**Background**

A small furniture works wants a dressing table for bedrooms too small for a separate chest. The user sits on a stool, eyes 1,100 to 1,200 mm above the floor and about 600 mm from the mirror. Bottles, a hairdryer and small flat things need their own places. Planned output is 300 a year.

**Goals**

- A mirror of at least 650 x 380 mm that stays at any angle within 25 degrees either side of upright. A push of 2 to 8 N at its top edge moves it.
- A closed compartment for bottles 180 mm tall, with at least 400 mm of clear width. It opens with a pull of 30 N at most, and nothing may drop by itself.
- While it is open, a place beside the bottles to set down 5 kg.
- Drawers for things 50 mm and 120 mm tall. Each holds 3 kg and comes out at least 200 mm with less than 20 N.
- A top 600 to 700 mm above the floor. It carries 25 kg, spread from front to back anywhere along it, and sags no more than 1.5 mm.

**Constraints**

- At most 950 mm wide, and 1,250 mm high to stay below a window board. At most 500 mm deep with storage shut and the mirror at any working angle.
- At most 24 kg in all. One person hangs the mirror, so with its backing it weighs at most 5.5 kg.
- It stands free on a level floor, and doesn't tip forward with all storage open and loaded.
- Heated rooms, 30 to 65 % relative humidity, occasional spills.
- Cost ex works at most €650, without tooling that 300 a year can't repay.
- The visible wood is teak.

# The design

**A mirror lower than the eyes**

The window board settles the mirror first. To show the crown of a head whose eyes are at 1,200 mm, an upright mirror must reach about 55 mm above the eyes, or 1,255 mm. That is over the limit, so the mirror has to hang lower and lean back. I put its axis at 912 mm and make the glass 766 x 438 mm, which ends at 1,131 mm. From 600 mm away, eyes at 1,100 to 1,200 mm see themselves in the middle of the glass at about 17 to 26 degrees of tilt.

What carries the mirror? Short posts screwed to the top would put every tug on the glass into screws in a thin panel. Instead I run each post from the floor, up the outside of the case, to the pivot. Two screws 210 mm apart then take the moment, and the same post is the back leg.

The mirror must stay where it is put, so I balance it and add friction. Glass of 4 mm over a 12 mm plywood board weighs about 0.315 m² x (10 + 7.8) kg/m² = 5.6 kg. With the axis inside the board's thickness, the centre of mass is 7 mm in front of it: 55 N x 0.007 m = 0.4 N m. Each pivot is a brass stud whose collar rubs on a fibre washer against the post. An M4 screw in the post's outer face draws it up through three disc springs. At 190 N and a friction coefficient of 0.25, the washers at mean radii of about 6 and 5 mm give 0.5 N m a side. Set to 0.55 N m, the pair holds 1.1 N m against 0.4. The push at the top edge is then (1.1 ± 0.4) / 0.219, or 3 to 7 N. A screw without springs would lose its grip as the wood shrinks; the discs have 0.45 mm of travel in hand.

The glass lies on rubber cushions under four mirror screws. Its 8 mm holes clear the 6 mm sleeves by 2 mm.

**One opening that becomes a shelf**

The case is 780 x 375 x 277 mm with its top at 624 mm. A divider leaves 497.5 mm on the left for bottles and 237.5 mm on the right for drawers. It also props the top. With 245 N in the middle of a 500 mm span of 15 mm plywood (E = 7 GPa), the top sags 0.9 mm. Over the full 750 mm it would sag 2.9 mm. The 0.9 mm takes the divider as a fixed prop, but it stands on the bottom, which is held only at its ends and along the back, and gives way too.

Sliding doors would clear only half of the 497.5 mm, and 400 mm is asked. Side-hung doors clear it but give nowhere to put anything down. A drop flap does both. It hangs on a brass piano hinge, which needs no cut-outs and spreads the load over eight small screws in each leaf.

A plain stay would let the flap fall, so two bought brake stays press rubber on their rods. Level, the flap's own weight asks 1.9 N m; each rod acts 107 mm from the hinge, so 9 N a side balances it. At level a rubber buffer on each rod meets its swivel. With 5 kg spread on the flap, each rod pulls (49 x 0.122 + 1.9) / (2 x 0.107) = 37 N; with the load at the middle of the outer edge it is 65 N, and at an outer corner one rod takes about 120 N.

The brakes also resist opening. At the pull they cost 13 N and a 10 N magnetic catch costs 11 N; the shut flap's own weight adds nearly 1 N, so about 25 N in all. That is why the catch isn't stronger.

The fronts on the right are 87 and 155.5 mm high. Ball-bearing slides take about 12.7 mm a side and would cut the 210 mm inside width to 188 mm, besides their price. I use waxed beech runners in grooves in the drawer sides. With the drawer 200 mm out and 5 kg in all, the centre of mass is about 30 mm in front of the runners, and 154 mm stays engaged. Friction is 49 x (1 + 2 x 30 / 154) x 0.2 = 14 N.

**Feet in front, and a joint to match**

The posts stand 320 mm behind the case's front. A raked leg from each brings the front foot under the front edge. At 15 degrees the foot would stand about 175 mm behind the front, and 5 kg at the flap's edge would tip the table. At 31 degrees the feet are 320 mm apart.

The joint pays for that rake. With 25 kg at one end of the top's front edge, a foot carries about 280 N, 306 mm from the joint: 86 N m. The leg sits in a housing in the post with two 10 x 50 mm dowels, the lower one close to the crotch, which is where the joint opens. I estimate that it holds about 300 N m, still to be tested.

**Teak where it is shaped, plywood where it is wide**

A solid teak top 375 mm deep could move about 4 mm between winter and summer, and costs far more. The case and flap are therefore teak-veneered plywood, with 4 mm solid lippings on the case and 1 mm edging on the flap. Posts, legs, drawer fronts and pulls are solid teak. Drawer sides and backs are beech plywood.

At 300 a year no mould or die pays, so wood is sawn and routed, with radii and grooves of stock cutters. The case panels have lock mitres: the outer 5 mm is mitred, and behind it an upright tongue on each side enters a groove. All machining is done with the panel flat, and the case closes straight down. Drawer sides are alike at both ends, so one shape serves left and right. Studs are turned from brass bar, and brackets cut from brass stock. Glass, hinge, stays, catch, edging, springs and fasteners are bought.

**Putting it together**

Runners go on the divider and right side while these lie flat. Divider and sides are glued into the bottom, the top is lowered on, and lippings follow. Each glued-up frame is fixed from inside the case with three M6 screws into steel inserts. Then come the flap with its stays, the 4 mm back with glue and brads, and the drawers. The studs, already pressed into their brackets and with their fibre washers on, go through the posts from inside; the other washers, springs and screws go in from outside. The board is screwed to the brackets, and the glass to the board.

**What holds and what doesn't**

- Size: met. 824 mm wide, 1,131 mm high, and 438 mm deep with the mirror at 25 degrees; the limits are 950, 1,250 and 500 mm. For that tilt the case must stand about 41 mm off the wall; touching it, the mirror stops at about 13 degrees.
- Mirror: met on size, 766 x 438 mm against 650 x 380, and on angle, since it can turn right over and its friction is over twice its unbalance. The push of 3 to 7 N is to be tested.
- Mirror's weight: missed, 5.6 kg before fittings against 5.5 kg. The pivot's pocket leaves 2.5 mm of the 12 mm board, so a 10 mm board won't do with these brackets, and I keep 4 mm glass because it hangs by drilled holes. The brackets must sink in 2 mm less, so that a 10 mm board will do: 0.315 x (10 + 6.5) = 5.2 kg, which leaves 0.3 kg for fittings and a film on the glass. Plywood varies by nearly as much, so the finished mirror is to be weighed.
- Bottles: met. About 440 mm is clear between the stays and 209 mm between open flap and catch, where 400 and 180 mm are asked.
- Opening pull: about 25 N by calculation, of 30 N allowed, met. The brakes only just balance the flap near level and need careful setting, so whether it stays put there is to be tested.
- 5 kg on the flap: the rods' pull is known; the stay screws are to be tested.
- Drawers: room met, with 75 and 143.5 mm above the bottoms for things of 50 and 120 mm. Travel met, since 154 mm stays engaged at 200 mm out. Load met: 3 kg bends the 4 mm bottom with under 2 MPa, a small part of plywood's strength. The force is met, 14 N against 20, while the runners are waxed; dry, at a coefficient of 0.35, it is about 24 N and misses. Polyethylene slide tape must replace the wax, in grooves wider by its thickness; the force is then to be tested.
- Top: met on height, 624 mm against 600 to 700. Sag within 1.5 mm isn't shown, as the 0.9 mm leaves out the sinking of the divider. It must be worked out for the whole case with its glued back, then measured. Carrying 25 kg also rests on the leg joint, which is to be tested.
- Tipping forward: met. I estimate the centre of mass 215 mm behind the front feet, which gives 211 N x 0.215 m = 45 N m. The open flap with 5 kg at its edge and both loaded drawers 200 mm out use about 21 N m; with the drawers at the very end of their runners it is about 33 N m.
- Total weight: met, 21.5 kg of 24.
- Humidity and spills: plywood panels and an oil finish serve this; to be tested.
- Teak: met from the front and sides with the storage shut. Open drawers show beech, and the case's rear edges are bare plywood. Those edges need the flap's teak edging; whether beech may show is a question for the buyer.
- Cost: not costed; it must be priced against the €650 before release. Plywood panels, wooden runners, bought fittings and the lack of tooling serve it.

I accept some weak spots, but none that can hurt someone. About 36 N backward at the top's edge tips the table, and there is no wall strap. Each post must get a heel 96 mm further back, in the gap the tilted mirror needs anyway, for 211 x 0.201 / 0.624 = 68 N; a strap must come with the table against a pull forward. It isn't a seat. The underside is only 347 mm up, so knees stay in front, where the open flap also needs room. Eyes 600 mm from the mirror are only about 280 mm in front of the case, too little for the thighs of anyone sitting square to it. That miss stays open: the case must get knee room, unless the buyer allows a longer distance. That flap stands 20 mm above the compartment's floor. The drawers have no out-stop and the glass no safety film. Each drawer must get a stop just beyond 200 mm, and the glass a film on its back that holds the splinters. The inserts' 3 mm lead holes show on the outside of the frames.

The model below has none of these changes yet. Heels, strap, drawer stops, film, the lighter mirror, tape and edging all hold up its release, and so do the sums for sag and cost and the buyer's answers on the beech and the knee room.

design.py (build123d, millimetres) builds the pieces and their assembly, and ends with product, the parts list, where each made piece names the folder of its shop programs. Part 1 of 2:

FILE: design.py
"""Teak dressing table: a mitred case with a flap and two drawers between two side frames that carry a tilting mirror."""
from math import atan2, degrees, dist, radians, tan

from build123d import *


# Fits
FIT, PLAY, SIDE_PLAY, GAP = 0.2, 0.5, 0.7, 1.5  # in glued joints, under and beside each runner, round the fronts

# Screws as (diameter, length), and their holes
FRAME_SCREW, HINGE_SCREW, FITTING_SCREW, RUNNER_SCREW, PULL_SCREW = (6, 30), (2.5, 12), (3, 12), (3, 16), (3, 35)
FRAME_HEAD, FRAME_CLEAR, FRAME_SINK = 13.4, 7, 14.4
HINGE_PILOT, HINGE_SINK, HINGE_PILOT_DEPTH = 1.8, 4, 12
PILOT, CLEAR, SINK, PILOT_DEPTH = 2.1, 3.5, 7, 11
SUNK = 0.5  # heads lie this far below the wood

# Case, with its front at y = 0. Plywood is bought veneered and calibrated to 0.2, and drawn as one layer
CASE_W, CASE_D, CASE_H, TOP_Z, PANEL = 780, 375, 277, 624, 15
LIP, LIP_R = 4, 1.5
EDGING = 1  # teak on the edges of flap and mirror board
INNER_W, INNER_H, MID_Z = CASE_W - 2 * PANEL, CASE_H - 2 * PANEL, TOP_Z - CASE_H / 2
FLOOR_Z, ROOF_Z = MID_Z - INNER_H / 2, MID_Z + INNER_H / 2
DIVIDER_X = CASE_W / 6
PLY, REBATE = 4, 10  # back and drawer bottoms; the back's rebate
MITRE, LOCK_W, LOCK_DEPTH = 5, 5, 6  # lock mitres: the mitred layer, and the groove in top and bottom for a side's tongue
LONG_CORE, SIDE_TONGUES = CASE_W - 2 * (MITRE + FIT), INNER_H + 2 * (LOCK_DEPTH - FIT)  # lengths behind the mitred layer
DOWEL, DOWEL_IN, DOWEL_Y = (6, 30), 10, (40, 188, 336)
ROOM = 1  # under the end of a dowel or screw
PANEL_BORING, DIVIDER_BORING = DOWEL_IN + ROOM, DOWEL[1] - DOWEL_IN + ROOM
BRAD = (1.6, 20)

# Side frames
FRAME_T, FRAME_W, FRAME_R = 22, 46, 8
POST_L, POST_END, POST_Y = 946, 30, 320
FOOT_D, LEG_BELLY, RAKE = 28, 400, 31  # the leg is widest this far from its foot, which stands under the case's front
JOINT_Y, JOINT_R = -14, 5  # floor and corners of the leg's housing
LEG_DOWEL, LEG_DOWELS = (10, 50), ((478, -20), (508, JOINT_Y))  # their middles on the post; the lower one keeps the crotch shut
LEG_BORING = LEG_DOWEL[1] / 2 + ROOM
INSERT_D, INSERT_L, INSERT_HOLE, INSERT_BORING = 10, 15, 8.5, 17  # threaded inserts for the frame screws
FRAME_PILOT = 3  # the lead hole of each insert goes through
FIX = 105  # frame screws above and below the case's middle, set about 5 further in to give the hex key room
LEG_FIX_Y = (MID_Z - FIX - FOOT_D / 2) * tan(radians(RAKE))

# Fronts and pulls
FRONT_T = 18
PULL_L, PULL_D, PULL_H, PULL_CORNER, PULL_R = 85, 22, 16, 20, 12
PULL_Z, LOW_PULL_Z = 572, 459
PULL_PITCH, COVE_L, COVE_W = 56, 44, 12  # screws, and the finger cove underneath
PULL_BORING = PULL_SCREW[1] - FRONT_T + ROOM

# Flap and its fittings
KNUCKLE_D, KNUCKLE_L, KNUCKLES = 3.5, 15, 33
LEAF_W, LEAF_T, WIRE_D, LEAF_HOLE, HINGE_PITCH = 16, 0.7, 2, 11, 60
FLAP_W, FLAP_H = INNER_W / 2 + DIVIDER_X - PANEL / 2 - 2 * GAP, INNER_H - KNUCKLE_D - GAP
FLAP_X, FLAP_Z, HINGE_Z = (FLAP_W - INNER_W) / 2 + GAP, FLOOR_Z + KNUCKLE_D, FLOOR_Z + KNUCKLE_D / 2
FLAP_BEVEL = 3  # degrees; the top edge falls away inward, so that it swings clear
PLATE_L, PLATE_W, PLATE_T, PLATE_PITCH = 44, 16, 1.5, 32  # screw plates of stays and catch
CATCH_L, CATCH_H, STRIKE_DROP = 24, 18, 12
ROD_D, ROD_L, ROD_THREAD, EYE_D, RIVET_D = 4, 300, 15, 9, 3
BUFFER, STAY_WASHER = (12, 3.8, 10), (0.8, 4.3, 9)  # thickness, bore, diameter; the rubber grips the rod
STAY_NUT = (4, 7, 3.2, 5)  # thread, flats, hexagon, height
SWIVEL_L, SWIVEL_W, PIN_D, PIN_HEAD, PIN_H = 16, 12, 6, 9, 9  # the swivel, and the guide's pin on which it turns
STAY_OUT, LUG_H = 15, 8  # the rod off the wall, and its rivet above the flap
# Each stay's brake is set to slip at 9 N; the two then bear the level flap's 1.9 N m.
PAD_D, PAD_T, SQUEEZE, BRAKE_SCREW = 5, 4, 0.3, (6, 8)
PAD_BACK = ROD_D / 2 - SQUEEZE + PAD_T
STAY_FOOT, STAY_GUIDE = (FRONT_T + LUG_H, 160), (70, 170)  # behind and above the hinge
OPEN_FOOT = (-STAY_FOOT[1], STAY_FOOT[0])  # with the flap level
SHUT_REACH, OPEN_REACH = (dist(foot, STAY_GUIDE) for foot in (STAY_FOOT, OPEN_FOOT))
SHUT_SLOPE, OPEN_SLOPE = (degrees(atan2(STAY_GUIDE[1] - up, STAY_GUIDE[0] - y)) for y, up in (STAY_FOOT, OPEN_FOOT))
STAY_X = FLAP_W / 2 + GAP - STAY_OUT

# Drawers
DRAWER_W = INNER_W / 2 - DIVIDER_X - PANEL / 2 - 2 * GAP
DRAWER_X = (INNER_W - DRAWER_W) / 2 - GAP
UPPER_H = 87
LOWER_H = INNER_H - UPPER_H - 3 * GAP
UPPER_Z, LOWER_Z = ROOF_Z - GAP - UPPER_H, FLOOR_Z + GAP
SIDE_L, SIDE_T, BACK_DROP = 354, 12, 8
TONGUE, GROOVE, GROOVE_UP = 6, 4, 8  # tongue's thickness, depth of the grooves, height of the bottom
BOX_W, BOX_L = DRAWER_W - 2 * SIDE_T, SIDE_L - 4 * TONGUE  # inside
RUNNER_L, RUNNER_W, RUNNER_T, RUNNER_PITCH, HOUSING = 360, 18, 9, 280, 3
NOSE_R, NOSE_BEVEL = 6, 1.5
TRACK = RUNNER_T - HOUSING - GAP + SIDE_PLAY  # depth of the groove that rides on the runner
RUNNER_Y = TONGUE + RUNNER_L / 2
RUNNER_UP = (UPPER_Z + UPPER_H / 2 - MID_Z, LOWER_Z + LOWER_H / 2 - MID_Z)

# Mirror
MIRROR_W, MIRROR_H, BOW_R, FLANK_R, CORNER_R, TILT = 766, 438, 2850, 1100, 40, 10
CAP_X, CAP_Y, CAP_D, CAP_H = 343, 174, 18, 5
GLASS_T, GLASS_HOLE, BOARD_T, CUSHION_D, CUSHION_T, SLEEVE_D = 4, 8, 12, 14, 1, 6
MIRROR_SCREW, MIRROR_PILOT, HEAD_T, STEM, BOARD_PILOT_DEPTH = (4, 15), 2.8, 1.5, (2.5, 3), 9.5
BOARD_FACE = 8  # in front of the pivots
GLASS_FACE = BOARD_FACE + CUSHION_T + GLASS_T

# Pivots. The screw in each post is tightened until the stud slips at 0.55 N m, about 190 N on its springs; the mirror's unbalance is 0.4 N m.
PIVOT_Z, COLLAR_D, COLLAR_L, RECESS_D, PIVOT_HEAD = 912, 16, 5, 13, (8, 3.1)
PIVOT_SCREW, TAP_PITCH, TAP_DRILL, TAP_DEPTH, DRILL_DEPTH = (4, 10), 0.7, 3.3, 11, 13
JOURNAL_D, PIVOT_HOLE, RECESS_DEPTH, BREAK = 8, 8.3, 9, 0.5
NECK_D, SHOULDER, BORE, TIGHT = 10, 14, 6, 0.03  # beyond the shoulder the stud is knurled and pressed into the bracket
KEY_W, KEY_H, TAKE_UP = 6, 3.5, 1  # flats on the journal's end, which stops short inside the keyed washer
WASHER_BORE, WASHER_D, FRICTION_T, THRUST_T, KEYED_T = 8.2, 12, 1.5, 1, 2.5
DISCS, DISC_BORE, DISC_T, DISC_H, DISC_FREE = 3, 4.2, 0.5, 0.7, 0.85  # disc springs in series, and each one's height fitted and free
BRACKET_L, BRACKET_W, BRACKET_T, BRACKET_PITCH, BOSS_D, BOSS_R = 54, 10, 3, 42, 10, 3.5
POCKET_L, POCKET_W, POCKET_R, POCKET_DEPTH = 24, 18, 5, 9.5  # in the board's back, for neck and boss
JOURNAL_L = FRICTION_T + FRAME_T - RECESS_DEPTH + THRUST_T + KEYED_T - TAKE_UP
BRACKET_X = CASE_W / 2 - FRICTION_T - SHOULDER - BRACKET_W / 2

# Hole patterns, each in its piece's coordinates, where panels lie with the inside face up at z = 0
BOTH = (-1, 1)
HINGE_X = [(k - 3.5) * HINGE_PITCH for k in range(8)]
PLATE_X = [s * PLATE_PITCH / 2 for s in BOTH]
TOP_DOWELS, BOTTOM_DOWELS = ([(s * DIVIDER_X, y) for y in DOWEL_Y] for s in BOTH)
TOP_PILOTS = [(x - FLAP_X, FRONT_T + PLATE_T + PLATE_W / 2) for x in PLATE_X]
BOTTOM_PILOTS = [(FLAP_X + x, LEAF_HOLE) for x in HINGE_X]
LEFT_FIXINGS, RIGHT_FIXINGS = ([(FIX, POST_Y), (-FIX, POST_Y), (-s * FIX, LEG_FIX_Y)] for s in BOTH)
GUIDE_PILOTS = [(MID_Z - HINGE_Z - STAY_GUIDE[1] + x, STAY_GUIDE[0]) for x in PLATE_X]
DIVIDER_PILOTS, RIGHT_PILOTS = ([(s * up, RUNNER_Y + e * RUNNER_PITCH / 2) for up in RUNNER_UP for e in BOTH] for s in BOTH)
STRIKE_PILOTS = [(x, FLAP_H - STRIKE_DROP) for x in PLATE_X]
FOOT_PILOTS = [(-s * STAY_X, HINGE_Z + STAY_FOOT[1] - FLAP_Z + x) for s in BOTH for x in PLATE_X]
POST_PILOTS = [(MID_Z + s * FIX, 0) for s in BOTH]
LEG_PILOTS = [(dist((0, FOOT_D / 2), (LEG_FIX_Y, MID_Z - FIX)), 0)]
RUNNER_HOLES = [(0, s * RUNNER_PITCH / 2) for s in BOTH]
CAPS = [(s * CAP_X, e * CAP_Y) for s in BOTH for e in BOTH]
BRACKET_PILOTS = [(s * BRACKET_X, e * BRACKET_PITCH / 2) for s in BOTH for e in BOTH]
BRADS = [(k * INNER_W / 7, s * (INNER_H + REBATE) / 2) for s in BOTH for k in range(-3, 4)]
BRADS += [(x, s * INNER_H / 5) for x in (-(INNER_W + REBATE) / 2, -DIVIDER_X, (INNER_W + REBATE) / 2) for s in BOTH]
LEG_ON_POST = Pos(FOOT_D / 2, -POST_Y) * Rot(0, 0, RAKE)

ABOVE, BELOW = (Align.CENTER, Align.CENTER, Align.MIN), (Align.CENTER, Align.CENTER, Align.MAX)
FROM_EDGE = (Align.CENTER, Align.MIN, Align.MAX)


def pull_holes(up):
    return [(s * PULL_PITCH / 2, up) for s in BOTH]


def board(length, width, thickness, align=BELOW):
    with BuildPart() as p:
        Box(length, width, thickness, align=align)
    return p.part


# ---- Side frames

def spindle(start, end, tip_d):
    """Outline that swells to FRAME_W between two round ends centred at start and end."""
    lean = 2 * degrees(atan2(FRAME_W - tip_d, end - start))
    with BuildSketch() as s:
        with BuildLine():
            tips = [CenterArc((x, 0), tip_d / 2, angle + lean, 180 - 2 * lean) for x, angle in ((start, 90), (end, -90))]
            for side, (a, b) in zip(BOTH, (tips, tips[::-1])):
                Spline(a @ 1, ((start + end) / 2, side * FRAME_W / 2), b @ 0, tangents=(a % 1, b % 0))
        make_face()
    return s.sketch


def post_outline():
    return spindle(POST_END / 2, POST_L - POST_END / 2, POST_END)


def leg_outline():
    return spindle(0, 2 * LEG_BELLY, FOOT_D)


def leg_side():
    """The leg's side of the joint: a housing whose ends are mitred, so that the rounded edges run into each other."""
    crossing = post_outline() & (LEG_ON_POST * leg_outline())
    crotch, tip = (Vector(v) for v in crossing.vertices().sort_by(Axis.Y)[:2].sort_by(Axis.X))
    shoulder, ramp = (way.rotate(Axis.Z, RAKE / 2) for way in (Vector(0, -1), Vector(-1, 0)))
    upper, lower = (at + way * (JOINT_Y - at.Y) / way.Y for at, way in ((tip, shoulder), (crotch, ramp)))
    with BuildSketch() as s:
        Polygon(tip + shoulder * POST_L, upper, lower, crotch + ramp * POST_L, align=None)
        fillet(s.vertices().group_by(Axis.Y)[-1], JOINT_R)
    return s.sketch


def rounded_bar(outline, pilots, outside):
    with BuildPart() as p:
        extrude(outline, FRAME_T / 2, both=True)
        fillet(p.edges().filter_by(Plane.XY), FRAME_R)
        with Locations(*[Plane((x, y, -outside * FRAME_T / 2), z_dir=(0, 0, -outside)) for x, y in pilots]):
            CounterBoreHole(FRAME_PILOT / 2, INSERT_HOLE / 2, INSERT_BORING)
    return p.part


def post(outside):
    housing = leg_side()
    with BuildPart() as p:
        add(rounded_bar(post_outline(), POST_PILOTS, outside))
        extrude(housing, FRAME_T, both=True, mode=Mode.SUBTRACT)
        with Locations(*[Pos(*at) * Rot(90, 0, 0) for at in LEG_DOWELS]):
            Hole(LEG_DOWEL[0] / 2, LEG_BORING)
        with Locations(Plane((PIVOT_Z, 0, outside * FRAME_T / 2), z_dir=(0, 0, outside))):
            CounterBoreHole(PIVOT_HOLE / 2, RECESS_D / 2, RECESS_DEPTH)
    return p.part


def leg(outside):
    from_post = LEG_ON_POST.inverse()
    kept = from_post * leg_side()
    with BuildPart() as p:
        add(rounded_bar(leg_outline(), LEG_PILOTS, outside))
        extrude(kept, FRAME_T, both=True, mode=Mode.INTERSECT)
        with Locations(*[from_post * Pos(*at) * Rot(-90, 0, 0) for at in LEG_DOWELS]):
            Hole(LEG_DOWEL[0] / 2, LEG_BORING)
    return p.part


def make_left_post():
    return post(1)


def make_right_post():
    return post(-1)


def make_left_leg():
    return leg(1)


def make_right_leg():
    return leg(-1)


# ---- Case

def mitred_panel(length, *layers):
    """The outer layer is mitred at both ends; those behind it are cut square, and rebated for the back."""
    with BuildPart() as p:
        with BuildSketch(Plane.XZ.offset(-CASE_D)):
            for layer in layers:
                Rectangle(*layer, align=BELOW[1:])
            with Locations((0, MITRE - PANEL)):
                Trapezoid(length, MITRE, 45, align=BELOW[1:])
        extrude(amount=CASE_D - LIP)
        with Locations((0, CASE_D - PLY)):
            Box(length, PLY, REBATE, align=FROM_EDGE, mode=Mode.SUBTRACT)
    return p.part


def long_panel(dowels):
    with BuildPart() as p:
        add(mitred_panel(CASE_W, (LONG_CORE, PANEL - MITRE)))
        with GridLocations(INNER_W + LOCK_W, 0, 2, 1):
            Box(LOCK_W, CASE_D, LOCK_DEPTH, align=FROM_EDGE, mode=Mode.SUBTRACT)
        with Locations(*dowels):
            Hole(DOWEL[0] / 2, PANEL_BORING)
    return p.part


def side_panel(fixings):
    with BuildPart() as p:
        add(mitred_panel(CASE_H, (INNER_H, PANEL - MITRE), (SIDE_TONGUES, LOCK_W - FIT)))
        with Locations(*fixings):
            CounterSinkHole(FRAME_CLEAR / 2, FRAME_SINK / 2, counter_sink_angle=90)
    return p.part


def make_top():
    with BuildPart() as p:
        add(long_panel(TOP_DOWELS))
        with Locations(*TOP_PILOTS):
            Hole(PILOT / 2, PILOT_DEPTH)
    return p.part


def make_bottom():
    with BuildPart() as p:
        add(long_panel(BOTTOM_DOWELS))
        with Locations(*BOTTOM_PILOTS):
            CounterSinkHole(HINGE_PILOT / 2, HINGE_SINK / 2, HINGE_PILOT_DEPTH, counter_sink_angle=90)
    return p.part


def make_left_side():
    with BuildPart() as p:
        add(side_panel(LEFT_FIXINGS))
        with Locations(*GUIDE_PILOTS):
            Hole(PILOT / 2, PILOT_DEPTH)
    return p.part


def make_right_side():
    with BuildPart() as p:
        add(side_panel(RIGHT_FIXINGS))
        with Locations(*[(up, 0) for up in RUNNER_UP]):
            Box(RUNNER_W + FIT, CASE_D, HOUSING, align=FROM_EDGE, mode=Mode.SUBTRACT)
        with Locations(*RIGHT_PILOTS):
            Hole(PILOT / 2, PILOT_DEPTH)
    return p.part


def make_divider():
    with BuildPart() as p:
        with Locations((0, LIP)):
            Box(INNER_H, CASE_D - LIP - PLY, PANEL, align=FROM_EDGE)
        with Locations(*[(-up, 0) for up in RUNNER_UP]):
            Box(RUNNER_W + FIT, CASE_D, HOUSING, align=FROM_EDGE, mode=Mode.SUBTRACT)
        with Locations(*DIVIDER_PILOTS, *[Pos(x, y, -PANEL) * Rot(180, 0, 0) for x, y in GUIDE_PILOTS]):
            Hole(PILOT / 2, PILOT_DEPTH)
        with Locations(*[Pos(s * INNER_H / 2, y, -PANEL / 2) * Rot(0, s * 90, 0) for s in BOTH for y in DOWEL_Y]):
            Hole(DOWEL[0] / 2, DIVIDER_BORING)
    return p.part


def lipping(length, end_angle):
    """A strip with its face up, its outer edge toward -y, and both arrises rounded."""
    with BuildPart() as p:
        Box(length, PANEL, LIP, align=BELOW)
        fillet(p.edges().filter_by(Axis.X).group_by(Axis.Z)[-1], LIP_R)
        with BuildSketch():
            Trapezoid(length, PANEL, end_angle)
        extrude(amount=-LIP, mode=Mode.INTERSECT)
    return p.part


def make_long_lipping():
    return lipping(CASE_W, 45)


def make_side_lipping():
    return lipping(CASE_H, 45)


def make_divider_lipping():
    return lipping(INNER_H, 90)


def make_back():
    return board(INNER_W + 2 * (REBATE - FIT), INNER_H + 2 * (REBATE - FIT), PLY)


def make_runner():
    """Both ends have a nose that leads into the drawer's groove."""
    with BuildPart() as p:
        Box(RUNNER_W, RUNNER_L, RUNNER_T, align=BELOW)
        chamfer(p.edges().filter_by(Axis.X).group_by(Axis.Z)[-1], NOSE_BEVEL)
        with BuildSketch():
            RectangleRounded(RUNNER_W, RUNNER_L, NOSE_R)
        extrude(amount=-RUNNER_T, mode=Mode.INTERSECT)
        with Locations(*RUNNER_HOLES):
            CounterSinkHole(CLEAR / 2, SINK / 2, counter_sink_angle=90)
    return p.part


# ---- Flap, drawers and pulls

def flap_slab(width, height):
    with BuildPart() as p:
        with BuildSketch(Plane.YZ):
            Trapezoid(height, FRONT_T, 90, 90 - FLAP_BEVEL, align=(Align.MIN, Align.MAX))
        extrude(amount=width / 2, both=True)
    return p.part


def make_flap():
    """The hinge is screwed to the lower edge; the other three leave room for their edging."""
    with BuildPart() as p:
        add(flap_slab(FLAP_W - 2 * EDGING, FLAP_H - EDGING))
        with Locations(*pull_holes(PULL_Z - FLAP_Z)):
            CounterSinkHole(CLEAR / 2, SINK / 2, counter_sink_angle=90)
        with Locations(*STRIKE_PILOTS, *FOOT_PILOTS):
            Hole(PILOT / 2, PILOT_DEPTH)
        with Locations(*[Pos(x, 0, LEAF_HOLE - FRONT_T) * Rot(90, 0, 0) for x in HINGE_X]):
            CounterSinkHole(HINGE_PILOT / 2, HINGE_SINK / 2, HINGE_PILOT_DEPTH, counter_sink_angle=90)
    return p.part


def drawer_front(height, pull_up):
    """Each end has a lap that hides the side, and behind a slot a tongue that locks into it."""
    with BuildPart() as p:
        Box(BOX_W, height, FRONT_T, align=FROM_EDGE)
        Box(BOX_W + 2 * (GROOVE - FIT), height, TONGUE - FIT, align=FROM_EDGE)
        with Locations((0, 0, -2 * TONGUE)):
            Box(DRAWER_W, height, FRONT_T - 2 * TONGUE, align=FROM_EDGE)
        with Locations((0, GROOVE_UP)):
            Box(DRAWER_W, PLY + FIT, GROOVE, align=FROM_EDGE, mode=Mode.SUBTRACT)
        with Locations(*pull_holes(pull_up)):
            CounterSinkHole(CLEAR / 2, SINK / 2, counter_sink_angle=90)
    return p.part


def drawer_side(height):
    """Alike at both ends, so that it serves left and right."""
    with BuildPart() as p:
        Box(SIDE_L, height, SIDE_T, align=FROM_EDGE)
        with GridLocations(BOX_L + TONGUE, 0, 2, 1):
            Box(TONGUE, height, GROOVE, align=FROM_EDGE, mode=Mode.SUBTRACT)
        with Locations((0, GROOVE_UP)):
            Box(BOX_L + TONGUE, PLY + FIT, GROOVE, align=FROM_EDGE, mode=Mode.SUBTRACT)
        with Locations((0, (height - PLAY) / 2, -SIDE_T)):
            Box(SIDE_L, RUNNER_W + PLAY, TRACK, align=ABOVE, mode=Mode.SUBTRACT)
    return p.part


def drawer_back(height):
    with BuildPart() as p:
        Box(BOX_W, height - BACK_DROP, SIDE_T, align=FROM_EDGE)
        Box(BOX_W + 2 * (GROOVE - FIT), height - BACK_DROP, TONGUE - FIT, align=FROM_EDGE)
        with Locations((0, GROOVE_UP)):
            Box(DRAWER_W, PLY + FIT, GROOVE, align=FROM_EDGE, mode=Mode.SUBTRACT)
    return p.part


def make_upper_drawer_front():
    return drawer_front(UPPER_H, PULL_Z - UPPER_Z)

def make_lower_drawer_front():
    return drawer_front(LOWER_H, LOW_PULL_Z - LOWER_Z)


def make_upper_drawer_side():
    return drawer_side(UPPER_H)


def make_lower_drawer_side():
    return drawer_side(LOWER_H)


def make_upper_drawer_back():
    return drawer_back(UPPER_H)


def make_lower_drawer_back():
    return drawer_back(LOWER_H)


def make_drawer_bottom():
    return board(BOX_W + 2 * (GROOVE - PLAY), BOX_L + 2 * (GROOVE - PLAY), PLY, ABOVE)


def pull_outline(behind=0):
    with BuildSketch() as s:
        with Locations((0, -PULL_D)):
            Rectangle(PULL_L, PULL_D + behind, align=FROM_EDGE[:2])
        fillet(s.vertices().group_by(Axis.Y)[0], PULL_CORNER)
    return s.sketch


def make_pull():
    """A hood, rounded above and coved below, with its back at y = 0."""
    cove = Plane((0, -PULL_D / 2, -PULL_H / 2))
    with BuildPart() as p:
        extrude(pull_outline(), PULL_H / 2, both=True)
        fillet(p.edges().group_by(Axis.Z)[-1].sort_by(Axis.Y)[:-1], PULL_R)
        with BuildSketch(cove):
            SlotOverall(COVE_L, COVE_W)
            split(bisect_by=Plane.XZ)
        revolve(axis=Axis(cove.origin, cove.x_dir), mode=Mode.SUBTRACT)
        with Locations(*[Pos(*at) * Rot(-90, 0, 0) for at in pull_holes(0)]):
            Hole(PILOT / 2, PULL_BORING)
    return p.part


# ---- Mirror and pivots

def mirror_outline(less=0):
    with BuildSketch() as s:
        Rectangle(2 * MIRROR_W, 2 * MIRROR_H)
        for side in BOTH:
            with Locations((0, side * (BOW_R - MIRROR_H / 2))):
                Circle(BOW_R - less, mode=Mode.INTERSECT)
            with Locations(Pos(side * (FLANK_R - MIRROR_W / 2), 0) * Rot(0, 0, 90)):
                Circle(FLANK_R - less, mode=Mode.INTERSECT)
        fillet(s.vertices(), CORNER_R - less)
    return s.sketch


def make_mirror_board():
    with BuildPart() as p:
        extrude(mirror_outline(EDGING), -BOARD_T)
        with BuildSketch(Plane.XY.offset(-BOARD_T)):
            with GridLocations(MIRROR_W, 0, 2, 1):
                RectangleRounded(2 * POCKET_L, POCKET_W, POCKET_R)
        extrude(amount=POCKET_DEPTH, mode=Mode.SUBTRACT)
        with Locations(*CAPS):
            Hole(MIRROR_PILOT / 2, BOARD_PILOT_DEPTH)
        with Locations(*[Pos(x, y, -BOARD_T) * Rot(180, 0, 0) for x, y in BRACKET_PILOTS]):
            Hole(PILOT / 2, BOARD_PILOT_DEPTH)
    return p.part


def make_pivot_stud():
    """Fast in the bracket. Its journal turns in the post, and its collar rubs on the friction washer at z = 0."""
    with BuildPart() as p:
        Cylinder(COLLAR_D / 2, COLLAR_L, align=ABOVE)
        chamfer(p.edges().filter_by(GeomType.CIRCLE), BREAK)
        Cylinder(NECK_D / 2, SHOULDER, align=ABOVE)
        Cylinder((BORE + TIGHT) / 2, SHOULDER + BRACKET_W, align=ABOVE)
        Cylinder(JOURNAL_D / 2, JOURNAL_L, align=BELOW)
        chamfer([p.edges().sort_by(Axis.Z)[end] for end in (0, -1)], BREAK)
        with Locations(Pos(0, 0, -JOURNAL_L) * Rot(180, 0, 0)):
            Hole(TAP_DRILL / 2, DRILL_DEPTH)
            Hole(PIVOT_SCREW[0] / 2, TAP_DEPTH)
            with GridLocations(KEY_W + JOURNAL_D, 0, 2, 1):
                Box(JOURNAL_D, JOURNAL_D, KEY_H, align=BELOW, mode=Mode.SUBTRACT)
    return p.part


def make_keyed_washer():
    """Turns with the stud, so that neither the springs nor the screw rub."""
    with BuildPart() as p:
        Cylinder(WASHER_D / 2, KEYED_T, align=ABOVE)
        with BuildSketch():
            Circle(WASHER_BORE / 2)
            Rectangle(KEY_W + FIT, WASHER_D, mode=Mode.INTERSECT)
        extrude(amount=KEYED_T, mode=Mode.SUBTRACT)
    return p.part


def make_pivot_bracket():
    """Its feet lie on the back of the mirror board, and its boss dips into the pocket."""
    seat = BOARD_T - BOARD_FACE
    with BuildPart() as p:
        with BuildSketch() as s:
            Circle(BOSS_D / 2)
            Rectangle(BOSS_D, seat, align=FROM_EDGE[:2])
            with Locations((0, seat)):
                Rectangle(BRACKET_L, BRACKET_T, align=FROM_EDGE[:2])
            fillet(s.vertices().group_by(Axis.Y)[-2].sort_by(Axis.X)[1:3], BOSS_R)
        extrude(amount=BRACKET_W / 2, both=True)
        Hole(BORE / 2)
        with Locations(*[Pos(s * BRACKET_PITCH / 2, seat + BRACKET_T) * Rot(-90, 0, 0) for s in BOTH]):
            CounterSinkHole(CLEAR / 2, FITTING_SCREW[0], counter_sink_angle=90)
    return p.part


# ---- Bought parts. Wood screws and inserts are drawn without their recesses, and dowels without their flutes

def make_flap_top_edging():
    with BuildPart() as p:
        add(flap_slab(FLAP_W, FLAP_H))
        add(flap_slab(FLAP_W, FLAP_H - EDGING), mode=Mode.SUBTRACT)
    return p.part


def make_flap_end_edging():
    return flap_slab(EDGING, FLAP_H - EDGING)


def make_mirror_edging():
    """Runs from one pivot to the other."""
    with BuildPart() as p:
        extrude(mirror_outline() - mirror_outline(EDGING), -BOARD_T)
        split(bisect_by=Plane.ZX.offset(POCKET_W / 2))
    return p.part


def make_glass():
    outline = mirror_outline()
    with BuildPart() as p:
        extrude(outline, -GLASS_T)
        with Locations(*CAPS):
            Hole(GLASS_HOLE / 2)
    return p.part


def make_cushion():
    with BuildPart() as p:
        Cylinder(CUSHION_D / 2, CUSHION_T, align=ABOVE)
        Cylinder(SLEEVE_D / 2, GLASS_T / 2 - FIT, align=BELOW)
        Hole(MIRROR_SCREW[0] / 2)
    return p.part


def make_mirror_screw():
    d, length = MIRROR_SCREW
    with BuildPart() as p:
        with BuildSketch(Plane.XZ):
            Polygon((0, HEAD_T), (0, -length), (d / 2, d - length), (d / 2, 0), (d, 0), (d, HEAD_T), align=None)
        revolve()
        Hole(STEM[0] / 2, STEM[1])
    return p.part


def make_cap():
    with BuildPart() as p:
        with Locations((0, 0, CAP_H)):
            Sphere(CAP_D**2 / (8 * CAP_H) + CAP_H / 2, align=BELOW)
        split(bisect_by=Plane.XY.offset(CUSHION_T))
        Hole(MIRROR_SCREW[0] + FIT, CUSHION_T + HEAD_T)
        with Locations((0, 0, CUSHION_T + HEAD_T)):
            Cylinder(STEM[0] / 2, STEM[1], align=BELOW)
    return p.part


def make_hinge_leaf(side):
    """The leaf below (-1) or above (1) the wire, which runs along x and is fast in the lower one."""
    length = KNUCKLES * KNUCKLE_L
    with BuildPart() as p:
        with BuildSketch(Plane.YZ):
            Circle(KNUCKLE_D / 2)
            with Locations((LEAF_W / 2, side * (KNUCKLE_D - LEAF_T) / 2)):
                Rectangle(LEAF_W, LEAF_T)
        extrude(amount=length / 2, both=True)
        with GridLocations(2 * KNUCKLE_L, 0, (KNUCKLES + side) // 2, 1):
            Box(KNUCKLE_L + FIT, KNUCKLE_D + 2 * FIT, 2 * KNUCKLE_D, mode=Mode.SUBTRACT)
        if side < 0:
            Cylinder(WIRE_D / 2, length, rotation=(0, 90, 0))
        else:
            Cylinder(KNUCKLE_D / 2 - LEAF_T, length, rotation=(0, 90, 0), mode=Mode.SUBTRACT)
        with Locations(*[Plane((x, LEAF_HOLE, side * (KNUCKLE_D / 2 - LEAF_T)), z_dir=(0, 0, -side)) for x in HINGE_X]):
            CounterSinkHole(CLEAR / 2, HINGE_SCREW[0], counter_sink_angle=90)
    return p.part


def make_plate():
    """The catch's strike, and the screw plate of the other fittings."""
    with BuildPart() as p:
        with BuildSketch():
            SlotOverall(PLATE_L, PLATE_W)
        extrude(amount=PLATE_T)
        with Locations(*[(x, 0, PLATE_T) for x in PLATE_X]):
            CounterSinkHole(CLEAR / 2, FITTING_SCREW[0], counter_sink_angle=90)
    return p.part


def make_catch():
    with BuildPart() as p:
        add(make_plate())
        Box(CATCH_L, PLATE_W, CATCH_H, align=ABOVE)
    return p.part


def guide_pin(play):
    with BuildPart() as p:
        Cylinder((PIN_D + play) / 2, PIN_H, align=ABOVE)
        with Locations((0, 0, PIN_H)):
            Cylinder((PIN_HEAD + play) / 2, PLATE_T + play)
    return p.part


def make_stay_guide():
    with BuildPart() as p:
        add([make_plate(), guide_pin(0)])
    return p.part


def make_stay_swivel():
    """The rod runs through it along x; the brake screw presses the pad on it from above."""
    with BuildPart() as p:
        Box(SWIVEL_L, SWIVEL_W, 2 * (STAY_OUT - PLATE_T) - FIT)
        with Locations((0, 0, -STAY_OUT)):
            add(guide_pin(FIT), mode=Mode.SUBTRACT)
        with Locations(Rot(0, 90, 0)):
            Hole((ROD_D + FIT) / 2)
        Cylinder(PAD_D / 2, STAY_OUT, align=ABOVE, mode=Mode.SUBTRACT)
        with Locations((0, 0, PAD_BACK - 2 * ROOM)):
            Cylinder(BRAKE_SCREW[0] / 2, STAY_OUT, align=ABOVE, mode=Mode.SUBTRACT)
    return p.part


def make_brake_pad():
    with BuildPart() as p:
        Cylinder(PAD_D / 2, PAD_T, align=BELOW)
    return p.part


def make_stay_rod():
    with BuildPart() as p:
        Cylinder(EYE_D / 2, ROD_D + PLAY)
        with Locations(Rot(0, 90, 0)):
            Cylinder(ROD_D / 2, ROD_L, align=ABOVE)
        Hole((RIVET_D + FIT) / 2)
    return p.part


def make_stay_foot():
    """A fork between the two screws, with its rivet along y."""
    with BuildPart() as p:
        with Locations((0, 0, LUG_H)):
            Box(EYE_D, EYE_D, LUG_H, align=BELOW)
            Cylinder(EYE_D / 2, EYE_D, rotation=(90, 0, 0))
            Box(PLATE_L, ROD_D + 2 * PLAY, 2 * (LUG_H - PLATE_T), mode=Mode.SUBTRACT)
            Cylinder(RIVET_D / 2, EYE_D, rotation=(90, 0, 0))
        add(make_plate())
    return p.part


def make_wood_screw(d, length):
    with BuildPart() as p:
        with BuildSketch(Plane.XZ):
            Polygon((0, 0), (0, -length), (d / 2, 1.2 * d - length), (d / 2, -d / 2), (d, 0), align=None)
        revolve()
    return p.part


def make_socket_screw(d, length, head=0):
    """Countersunk, or without a head."""
    with BuildPart() as p:
        Cylinder(d / 2, length, align=BELOW)
        if head:
            Cone(d / 2, head / 2, (head - d) / 2, align=BELOW)
        with BuildSketch():
            RegularPolygon(d / 3 if head else d / 4, 6, major_radius=False)
        extrude(amount=-0.4 * d, mode=Mode.SUBTRACT)
    return p.part


def make_pivot_screw():
    (d, length), (head, high) = PIVOT_SCREW, PIVOT_HEAD
    with BuildPart() as p:
        Cylinder(head / 2, high, align=ABOVE)
        fillet(p.edges().sort_by(Axis.Z)[-1], high / 2)
        Cylinder(d / 2, length, align=BELOW)
        with Locations(*[Pos(0, 0, high) * Rot(0, 0, turn) for turn in (0, 90)]):
            Box(d, d / 4, high, mode=Mode.SUBTRACT)  # cross recess
    return p.part


def make_disc_spring():
    """As fitted, standing on its rim."""
    inner, outer = DISC_BORE / 2, WASHER_D / 2
    with BuildPart() as p:
        with BuildSketch(Plane.XZ):
            Polygon((outer - BREAK, 0), (outer, 0), (outer, DISC_T), (inner + BREAK, DISC_H), (inner, DISC_H), (inner, DISC_H - DISC_T), align=None)
        revolve()
    return p.part


def make_washer(thickness, bore=WASHER_BORE, d=WASHER_D):
    with BuildPart() as p:
        Cylinder(d / 2, thickness, align=ABOVE)
        Hole(bore / 2)
    return p.part


def make_nut(d, flats, hexagon, height):
    with BuildPart() as p:
        with BuildSketch():
            RegularPolygon(flats / 2, 6, major_radius=False)
        extrude(amount=hexagon)
        Cylinder((flats - BREAK) / 2, height, align=ABOVE)
        Hole(d / 2)
    return p.part


def make_dowel(d, length):
    with BuildPart() as p:
        Cylinder((d - FIT / 2) / 2, length, align=ABOVE)
        chamfer(p.edges().filter_by(GeomType.CIRCLE), BREAK)
    return p.part


def make_brad(d, length):
    with BuildPart() as p:
        with BuildSketch(Plane.XZ):
            Polygon((0, 0), (0, -length), (d / 2, d - length), (d / 2, -d / 4), (d, -d / 4), (d, 0), align=None)
        revolve()
    return p.part


if __name__ == "__main__":
    # Where the panels and sub-assemblies stand
    FLIP, FACING, REAR = Rot(180, 0, 0), Rot(90, 0, 0), Rot(90, 180, 0)
    BOTTOM, TOP = Pos(0, 0, FLOOR_Z), Pos(0, 0, ROOF_Z) * Rot(0, 180, 0)
    LEFT, RIGHT = (Pos(s * INNER_W / 2, 0, MID_Z) * Rot(0, -s * 90, 0) for s in BOTH)
    DIVIDER = Pos(DIVIDER_X + PANEL / 2, 0, MID_Z) * Rot(0, 90, 0)
    BACK, FLAP = Pos(0, CASE_D, MID_Z) * REAR, Pos(FLAP_X, FRONT_T, FLAP_Z) * REAR
    RUNNERS = [wall * Pos(s * up, RUNNER_Y, RUNNER_T - HOUSING) for s, wall in zip(BOTH, (DIVIDER, RIGHT)) for up in RUNNER_UP]
    POSTS = [Pos(s * (CASE_W + FRAME_T) / 2, POST_Y) * Rot(0, -90, 0) for s in BOTH]
    FIXINGS = [side * Pos(x, y, -SUNK) for side, holes in ((LEFT, LEFT_FIXINGS), (RIGHT, RIGHT_FIXINGS)) for x, y in holes]
    UPPER, LOWER = (Pos(DRAWER_X, FRONT_T + BOX_L / 2, z) for z in (UPPER_Z, LOWER_Z))
    BOX_FRONT, BOX_BACK = Pos(0, -BOX_L / 2) * REAR, Pos(0, BOX_L / 2) * FACING
    BOX_SIDES = [Pos(s * BOX_W / 2, 0) * Rot(90, -s * 90, 0) for s in BOTH]
    PULLS = [Pos(FLAP_X, 0, PULL_Z), Pos(DRAWER_X, 0, PULL_Z), Pos(DRAWER_X, 0, LOW_PULL_Z)]
    RIVETS, SWIVELS = ([(FLAP_X + s * STAY_X, y, HINGE_Z + up) for s in BOTH] for y, up in (STAY_FOOT, STAY_GUIDE))
    GUIDES = [Pos(at) * Rot(0, -s * 90, 0) * Pos(0, 0, -STAY_OUT) for s, at in zip(BOTH, SWIVELS)]
    ALONG_STAY = Rot(0, 90, 90 + SHUT_SLOPE)
    BRAKES = [Pos(at) * ALONG_STAY * face for at, face in zip(SWIVELS, (Pos(), FLIP))]
    BUFFERS = [Pos(at) * ALONG_STAY * Pos(OPEN_REACH + SWIVEL_L / 2, 0) * Rot(0, 90, 0) for at in RIVETS]
    MIRROR = Pos(0, POST_Y, PIVOT_Z) * Rot(90 - TILT, 0, 0)
    CORNERS = [MIRROR * Pos(x, y, GLASS_FACE) for x, y in CAPS]
    PIVOTS = [MIRROR * Pos(s * (CASE_W / 2 - FRICTION_T), 0) * Rot(0, -s * 90, 0) for s in BOTH]
    RECESSES = [at * FLIP * Pos(0, 0, FRICTION_T + FRAME_T - RECESS_DEPTH) for at in PIVOTS]
    SPRINGS = [at * Pos(0, 0, THRUST_T + KEYED_T) for at in RECESSES]
    fitting_screw, hinge_screw, brad = make_wood_screw(*FITTING_SCREW), make_wood_screw(*HINGE_SCREW), make_brad(*BRAD)

    assembly = Compound(children=[
        BOTTOM * make_bottom(),  # Bottom-1
        TOP * make_top(),  # Top-1
        LEFT * make_left_side(),  # Left side-1
        RIGHT * make_right_side(),  # Right side-1
        DIVIDER * make_divider(),  # Divider-1
        *[panel * Pos(x, y, -DOWEL_IN) * make_dowel(*DOWEL) for panel, holes in ((BOTTOM, BOTTOM_DOWELS), (TOP, TOP_DOWELS)) for x, y in holes],  # Case dowel
        *[panel * Pos(0, 0, -PANEL / 2) * FACING * make_long_lipping() for panel in (BOTTOM, TOP)],  # Long lipping
        *[panel * Pos(0, 0, -PANEL / 2) * FACING * make_side_lipping() for panel in (LEFT, RIGHT)],  # Side lipping
        DIVIDER * Pos(0, 0, -PANEL / 2) * FACING * make_divider_lipping(),  # Divider lipping-1
        BACK * make_back(),  # Back-1
        *[BACK * Pos(x, y) * brad for x, y in BRADS],  # Brad
        *[at * make_runner() for at in RUNNERS],  # Runner
        *[at * Pos(x, y, -SUNK) * make_wood_screw(*RUNNER_SCREW) for at in RUNNERS for x, y in RUNNER_HOLES],  # Runner screw
        POSTS[0] * make_left_post(),  # Left post-1
        POSTS[1] * make_right_post(),  # Right post-1
        POSTS[0] * LEG_ON_POST * make_left_leg(),  # Left leg-1
        POSTS[1] * LEG_ON_POST * make_right_leg(),  # Right leg-1
        *[at * Pos(z, y - LEG_DOWEL[1] / 2) * Rot(-90, 0, 0) * make_dowel(*LEG_DOWEL) for at in POSTS for z, y in LEG_DOWELS],  # Leg dowel
        *[at * Pos(0, 0, -PANEL - INSERT_L) * make_washer(INSERT_L, FRAME_SCREW[0], INSERT_D) for at in FIXINGS],  # Frame insert
        *[at * make_socket_screw(*FRAME_SCREW, FRAME_HEAD) for at in FIXINGS],  # Frame screw
        FLAP * make_flap(),  # Flap-1
        FLAP * make_flap_top_edging(),  # Flap top edging-1
        *[FLAP * Pos(s * (EDGING - FLAP_W) / 2, 0) * make_flap_end_edging() for s in BOTH],  # Flap end edging
        Pos(FLAP_X, 0, HINGE_Z) * make_hinge_leaf(-1),  # Hinge case leaf-1
        Pos(FLAP_X, 0, HINGE_Z) * make_hinge_leaf(1),  # Hinge flap leaf-1
        *[Pos(x, y, FLAP_Z - LEAF_T) * FLIP * hinge_screw for x, y in BOTTOM_PILOTS],  # Hinge screw
        *[BOTTOM * Pos(x, y, LEAF_T) * hinge_screw for x, y in BOTTOM_PILOTS],  # Hinge screw
        *[at * make_stay_guide() for at in GUIDES],  # Stay guide
        *[at * make_stay_swivel() for at in BRAKES],  # Stay swivel
        *[at * Pos(0, 0, PAD_BACK) * make_brake_pad() for at in BRAKES],  # Brake pad
        *[at * Pos(0, 0, PAD_BACK + BRAKE_SCREW[1]) * make_socket_screw(*BRAKE_SCREW) for at in BRAKES],  # Brake screw
        *[Pos(at) * ALONG_STAY * make_stay_rod() for at in RIVETS],  # Stay rod
        *[at * make_washer(*BUFFER) for at in BUFFERS],  # Stay buffer
        *[at * Pos(0, 0, BUFFER[0]) * make_washer(*STAY_WASHER) for at in BUFFERS],  # Stay washer
        *[at * Pos(0, 0, BUFFER[0] + STAY_WASHER[0]) * make_nut(*STAY_NUT) for at in BUFFERS],  # Stay stop nut
        *[Pos(at) * Pos(0, -LUG_H) * Rot(-90, 0, 90) * make_stay_foot() for at in RIVETS],  # Stay foot
        *[FLAP * Pos(x, y, PLATE_T) * fitting_screw for x, y in FOOT_PILOTS],  # Stay screw
        *[at * Pos(x, 0, PLATE_T) * fitting_screw for at in GUIDES for x in PLATE_X],  # Stay screw

        TOP * Pos(-FLAP_X, TOP_PILOTS[0][1]) * make_catch(),  # Magnetic catch-1
        FLAP * Pos(0, FLAP_H - STRIKE_DROP) * make_plate(),  # Strike-1
        *[panel * Pos(x, y, PLATE_T) * fitting_screw for panel, holes in ((FLAP, STRIKE_PILOTS), (TOP, TOP_PILOTS)) for x, y in holes],  # Catch screw
        UPPER * BOX_FRONT * make_upper_drawer_front(),  # Upper drawer front-1
        UPPER * BOX_BACK * make_upper_drawer_back(),  # Upper drawer back-1
        *[UPPER * at * make_upper_drawer_side() for at in BOX_SIDES],  # Upper drawer side
        LOWER * BOX_FRONT * make_lower_drawer_front(),  # Lower drawer front-1
        LOWER * BOX_BACK * make_lower_drawer_back(),  # Lower drawer back-1
        *[LOWER * at * make_lower_drawer_side() for at in BOX_SIDES],  # Lower drawer side
        *[at * Pos(0, 0, GROOVE_UP) * make_drawer_bottom() for at in (UPPER, LOWER)],  # Drawer bottom
        *[at * make_pull() for at in PULLS],  # Pull
        *[at * Pos(x, y) * REAR * make_wood_screw(*PULL_SCREW) for at in PULLS for x, y in pull_holes(FRONT_T - SUNK)],  # Pull screw
        MIRROR * Pos(0, 0, BOARD_FACE) * make_mirror_board(),  # Mirror board-1
        *[MIRROR * Pos(0, 0, BOARD_FACE) * Rot(0, 0, turn) * make_mirror_edging() for turn in (0, 180)],  # Mirror edging
        MIRROR * Pos(0, 0, GLASS_FACE) * make_glass(),  # Mirror glass-1
        *[at * face * make_cushion() for face in (Pos(), Pos(0, 0, -GLASS_T) * FLIP) for at in CORNERS],  # Cushion
        *[at * Pos(0, 0, CUSHION_T) * make_mirror_screw() for at in CORNERS],  # Mirror screw
        *[at * make_cap() for at in CORNERS],  # Cap
        *[MIRROR * Pos(s * BRACKET_X, 0) * Rot(0, -90, 90) * make_pivot_bracket() for s in BOTH],  # Pivot bracket
        *[MIRROR * Pos(x, y, BOARD_FACE - BOARD_T - BRACKET_T) * FLIP * fitting_screw for x, y in BRACKET_PILOTS],  # Bracket screw
        *[at * make_pivot_stud() for at in PIVOTS],  # Pivot stud
        *[at * FLIP * make_washer(FRICTION_T, d=COLLAR_D) for at in PIVOTS],  # Friction washer
        *[at * make_washer(THRUST_T) for at in RECESSES],  # Thrust washer
        *[at * Pos(0, 0, THRUST_T) * make_keyed_washer() for at in RECESSES],  # Keyed washer
        *[at * Pos(0, 0, (k + k % 2) * DISC_H) * Rot(180 * k, 0, 0) * make_disc_spring() for at in SPRINGS for k in range(DISCS)],  # Disc spring
        *[at * Pos(0, 0, DISCS * DISC_H) * make_pivot_screw() for at in SPRINGS],  # Pivot screw
    ])

    X, Y, Z = Vector(1, 0, 0), Vector(0, 1, 0), Vector(0, 0, 1)
    FACE, UP, ROD = Plane(MIRROR).z_dir, Plane(MIRROR).y_dir, Plane(ALONG_STAY).x_dir

    def made(material, finish, *names):
        return {name: {"folder": name.lower().replace(" ", "_"), "material": material, "finish": finish} for name in names}

    def bought(what, material, finish, *names, **more):
        return {name: {"bought": what, "material": material, "finish": finish, **more} for name in names}

    def thread(male, d, pitch, start, end, axis=Z):
        return {"male": male, "d": d, "pitch": pitch, "from": axis * start, "to": axis * end}

    def copies(name, first, last):
        return [f"{name}-{k}" for k in range(first, last + 1)]

    def put(way, *names, travel=40, **more):
        return {"put": names, "from": way, "travel": travel, **more}

    def group(name, first, *steps):
        return {"group": name, "steps": [{"put": [first]}, *steps]}

    def glue(these, those):
        return [[a, b, "glue"] for a in these for b in those]

    def drawer(name, k):
        front, back, bottom = f"{name} front-1", f"{name} back-1", f"Drawer bottom-{k}"
        sides, screws = copies(f"{name} side", 1, 2), copies("Pull screw", 2 * k + 1, 2 * k + 2)
        return {
            "body": [front, back, bottom, *sides, f"Pull-{k + 1}", *screws],
            "joins": glue([front, back], [bottom, *sides]) + glue([bottom], sides),
            "joint": {"name": name, "type": "slide", "on": "case", "moves": name, "at": [DRAWER_X, RUNNER_Y, MID_Z + RUNNER_UP[k - 1]],
                      "axis": -Y, "range": [0, SIDE_L], "comes_out": True},
            "stop": {"joint": name, "at": 0, "between": [front, f"Runner-{k}"]},
            "steps": [group(name, bottom, put(-Y, front), put(Y, back), put(-X, sides[0]), put(X, sides[1]), put(-Y, f"Pull-{k + 1}"), put(Y, *screws)),
                      put(-Y, f"@{name}", travel=CASE_D)],
        }

    def stay(name, k, inward):
        rod, swivel = f"{name} rod", f"{name} swivel"
        end_stop = [f"Stay buffer-{k}", f"Stay washer-{k}", f"Stay stop nut-{k}"]
        return {
            "bodies": {swivel: [f"Stay swivel-{k}", f"Brake pad-{k}", f"Brake screw-{k}"], rod: [f"Stay rod-{k}", *end_stop]},
            "joints": [{"name": f"{name} rivet", "type": "hinge", "on": "flap", "moves": rod, "at": RIVETS[k - 1], "axis": X, "range": [OPEN_SLOPE - SHUT_SLOPE - 90, 0]},
                       {"name": f"{name} slide", "type": "slide", "on": rod, "moves": swivel, "at": SWIVELS[k - 1], "axis": ROD, "range": [0, OPEN_REACH - SHUT_REACH],
                        "holds_by": [f"Brake pad-{k}", f"Stay rod-{k}"]}],
            "join": [end_stop[0], f"Stay rod-{k}", "press"],
            "loop": {"between": [swivel, "case"], "at": SWIVELS[k - 1], "axis": X},
            "stop": {"joint": "flap", "at": 90, "between": [end_stop[0], f"Stay swivel-{k}"]},
            "on flap": [put(Y, f"Stay rod-{k}", f"Stay foot-{k}"), {"put": copies("Stay screw", 2 * k - 1, 2 * k), "path": [Y * 20, inward * 20, Y * ROD_L]},
                        put(ROD, f"Stay guide-{k}", f"Stay swivel-{k}", travel=ROD_L), *[put(ROD, copy) for copy in end_stop],
                        put(inward, f"Brake pad-{k}"), put(inward, f"Brake screw-{k}")],
            "on wall": put(inward, *copies("Stay screw", 2 * k + 3, 2 * k + 4)),
        }

    def wall_steps(wall, k, inward):
        return group(wall, f"{wall}-1", put(inward, *copies("Runner", 2 * k - 1, 2 * k)), put(inward, *copies("Runner screw", 4 * k - 3, 4 * k)))

    def frame_steps(side, k, out):
        return [group(f"{side} frame", f"{side} post-1", put(-Y, *copies("Leg dowel", 2 * k - 1, 2 * k)), put(-Y, f"{side} leg-1"),
                      put(-out, *copies("Frame insert", 3 * k - 2, 3 * k))),
                put(out, f"@{side} frame"), put(-out, *copies("Frame screw", 3 * k - 2, 3 * k))]

    def pivot_steps(k, out):
        stack = (f"Thrust washer-{k}", f"Keyed washer-{k}", *copies("Disc spring", DISCS * (k - 1) + 1, DISCS * k), f"Pivot screw-{k}")
        return [group(f"pivot {k}", f"Pivot bracket-{k}", put(out, f"Pivot stud-{k}"), put(out, f"Friction washer-{k}")),
                put(-out, f"@pivot {k}"), *[put(out, name) for name in stack]]

    upper, lower = drawer("Upper drawer", 1), drawer("Lower drawer", 2)
    left, right = stay("left stay", 1, X), stay("right stay", 2, -X)
    LONG, SIDES = ["Bottom-1", "Top-1"], ["Left side-1", "Right side-1"]
    LIGHT, MEDIUM, DARK, DULL = "#a5502a teak", "#803820 teak", "#5f2e1d teak", "#8c7040 brass"
    FLAP_EDGINGS = ["Flap top edging-1", *copies("Flap end edging", 1, 2)]
    ON_FLAP = ["Flap-1", *FLAP_EDGINGS, "Pull-1", *copies("Pull screw", 1, 2), "Hinge flap leaf-1", *copies("Hinge screw", 1, 8), "Strike-1",
               *copies("Catch screw", 1, 2), *copies("Stay foot", 1, 2), *copies("Stay screw", 1, 4)]

    product = {
        "name": "Teak dressing table with tilting mirror",
        "yearly": 300,
        "pieces": {
            **made("plywood", LIGHT, "Top", "Bottom", "Left side", "Right side", "Divider", "Back", "Flap"),
            **made("teak", LIGHT, "Upper drawer front", "Lower drawer front"),
            **made("teak", MEDIUM, "Pull", "Long lipping", "Side lipping", "Divider lipping"),
            **made("teak", DARK, "Left post", "Right post", "Left leg", "Right leg"),
            **made("plywood", DARK, "Mirror board"),
            **made("plywood", "beech", "Upper drawer side", "Lower drawer side", "Upper drawer back", "Lower drawer back", "Drawer bottom"),
            **made("beech", "beech", "Runner"),
            **made("brass C360", DULL, "Pivot stud", "Pivot bracket"),
            **made("stainless steel 304", "stainless steel", "Keyed washer"),
            **bought(f"teak edging {EDGING} mm from the roll, {FLAP_W:g} long, trimmed flush", "teak", LIGHT, "Flap top edging"),
            **bought(f"teak edging {EDGING} mm from the roll, {FLAP_H:g} long, trimmed flush", "teak", LIGHT, "Flap end edging"),
            **bought(f"teak edging {EDGING} mm from the roll, trimmed flush", "teak", DARK, "Mirror edging"),
            **bought("silvered float glass 4 mm, cut to shape, drilled, edges polished", "glass", "chrome", "Mirror glass"),
            **bought("flanged rubber sleeve for mirror screws 4 x 6 x 14", "rubber", "black rubber", "Cushion"),
            **bought("mirror screw 4 x 15 with tapped head", "brass", "brass", "Mirror screw",
                     threads=[thread(True, MIRROR_SCREW[0], -1.8, -GLASS_T - 2 * CUSHION_T, -MIRROR_SCREW[1]), thread(False, STEM[0], 0.45, HEAD_T, -STEM[1])]),
            **bought("domed cap 18 for mirror screws", "brass", "chrome", "Cap",
                     threads=[thread(True, STEM[0], 0.45, CUSHION_T + HEAD_T, CUSHION_T + HEAD_T - STEM[1])]),
            **bought("piano hinge 32 x 495", "brass", DULL, "Hinge case leaf", "Hinge flap leaf"),
            # Each brake stay is sold as one set with its pad, screw, buffer, washer and nut, and is listed by its parts
            **bought("swivel guide for a flap brake stay", "brass", "brass", "Stay guide"),
            **bought("swivel guide for a flap brake stay", "brass", "brass", "Stay swivel", threads=[thread(False, BRAKE_SCREW[0], 1, STAY_OUT - PLATE_T, PAD_BACK - 2 * ROOM)]),
            **bought(f"rubber brake pad {PAD_D} x {PAD_T}", "rubber", "black rubber", "Brake pad"),
            "Brake screw": {"bought": "ISO4026 M%gx%g" % BRAKE_SCREW},
            **bought("flap stay rod with foot", "brass", "brass", "Stay foot"),
            **bought("flap stay rod with foot", "brass", "brass", "Stay rod", threads=[thread(True, ROD_D, 0.7, ROD_L - ROD_THREAD, ROD_L, X)]),
            **bought("rubber buffer %g long, bore %g, diameter %g" % BUFFER, "rubber", "black rubber", "Stay buffer"),
            "Stay washer": {"bought": "ISO7089 M4"},
            "Stay stop nut": {"bought": "ISO10511 M4"},
            # Only the catch's housing is ABS; it holds a ferrite magnet between steel poles
            **bought("magnetic catch 10 N", "ABS", "brown plastic", "Magnetic catch"),
            **bought("strike plate for magnetic catch", "steel", "zinc steel", "Strike"),
            **bought("beech dowel %g x %g" % DOWEL, "beech", "beech", "Case dowel"),
            **bought("beech dowel %g x %g" % LEG_DOWEL, "beech", "beech", "Leg dowel"),
            **bought("wire nail %gx%g" % BRAD, "steel", "zinc steel", "Brad"),
            **bought("WOOD %gx%g" % HINGE_SCREW, "brass", "brass", "Hinge screw"),
            **bought("WOOD %gx%g" % FITTING_SCREW, "brass", "brass", "Stay screw", "Catch screw", "Bracket screw"),
            "Runner screw": {"bought": "WOOD %gx%g" % RUNNER_SCREW},
            "Pull screw": {"bought": "WOOD %gx%g" % PULL_SCREW},
            "Frame screw": {"bought": "ISO10642 M%gx%g" % FRAME_SCREW},
            **bought(f"screw-in insert for wood M{FRAME_SCREW[0]}, {INSERT_D} x {INSERT_L}", "steel", "zinc steel", "Frame insert",
                     threads=[thread(True, INSERT_D, -2.5, INSERT_L, 0), thread(False, FRAME_SCREW[0], 1, INSERT_L, 0)]),
            "Pivot screw": {"bought": "ISO7045 M%gx%g with nylon locking patch" % PIVOT_SCREW, "finish": DULL},
            **bought(f"fibre washer {WASHER_BORE} x {COLLAR_D} x {FRICTION_T}", "phenolic laminate", "#3a2018 plastic", "Friction washer"),
            **bought(f"nylon washer {WASHER_BORE} x {WASHER_D} x {THRUST_T}", "PA6", "black plastic", "Thrust washer"),
            **bought(f"disc spring {WASHER_D} x {DISC_BORE} x {DISC_T}, free height {DISC_FREE}", "spring steel", "blackened steel", "Disc spring"),
        },
        "bodies": {
            "case": ["Bottom-1"],
            "mirror": ["Mirror board-1", *copies("Mirror edging", 1, 2), "Mirror glass-1", *copies("Cushion", 1, 8), *copies("Mirror screw", 1, 4),
                       *copies("Cap", 1, 4), *copies("Pivot bracket", 1, 2), *copies("Bracket screw", 1, 4), *copies("Pivot stud", 1, 2),
                       *copies("Keyed washer", 1, 2), *copies("Disc spring", 1, 2 * DISCS), *copies("Pivot screw", 1, 2)],
            "flap": ON_FLAP,
            **left["bodies"], **right["bodies"],
            "Upper drawer": upper["body"],
            "Lower drawer": lower["body"],
        },
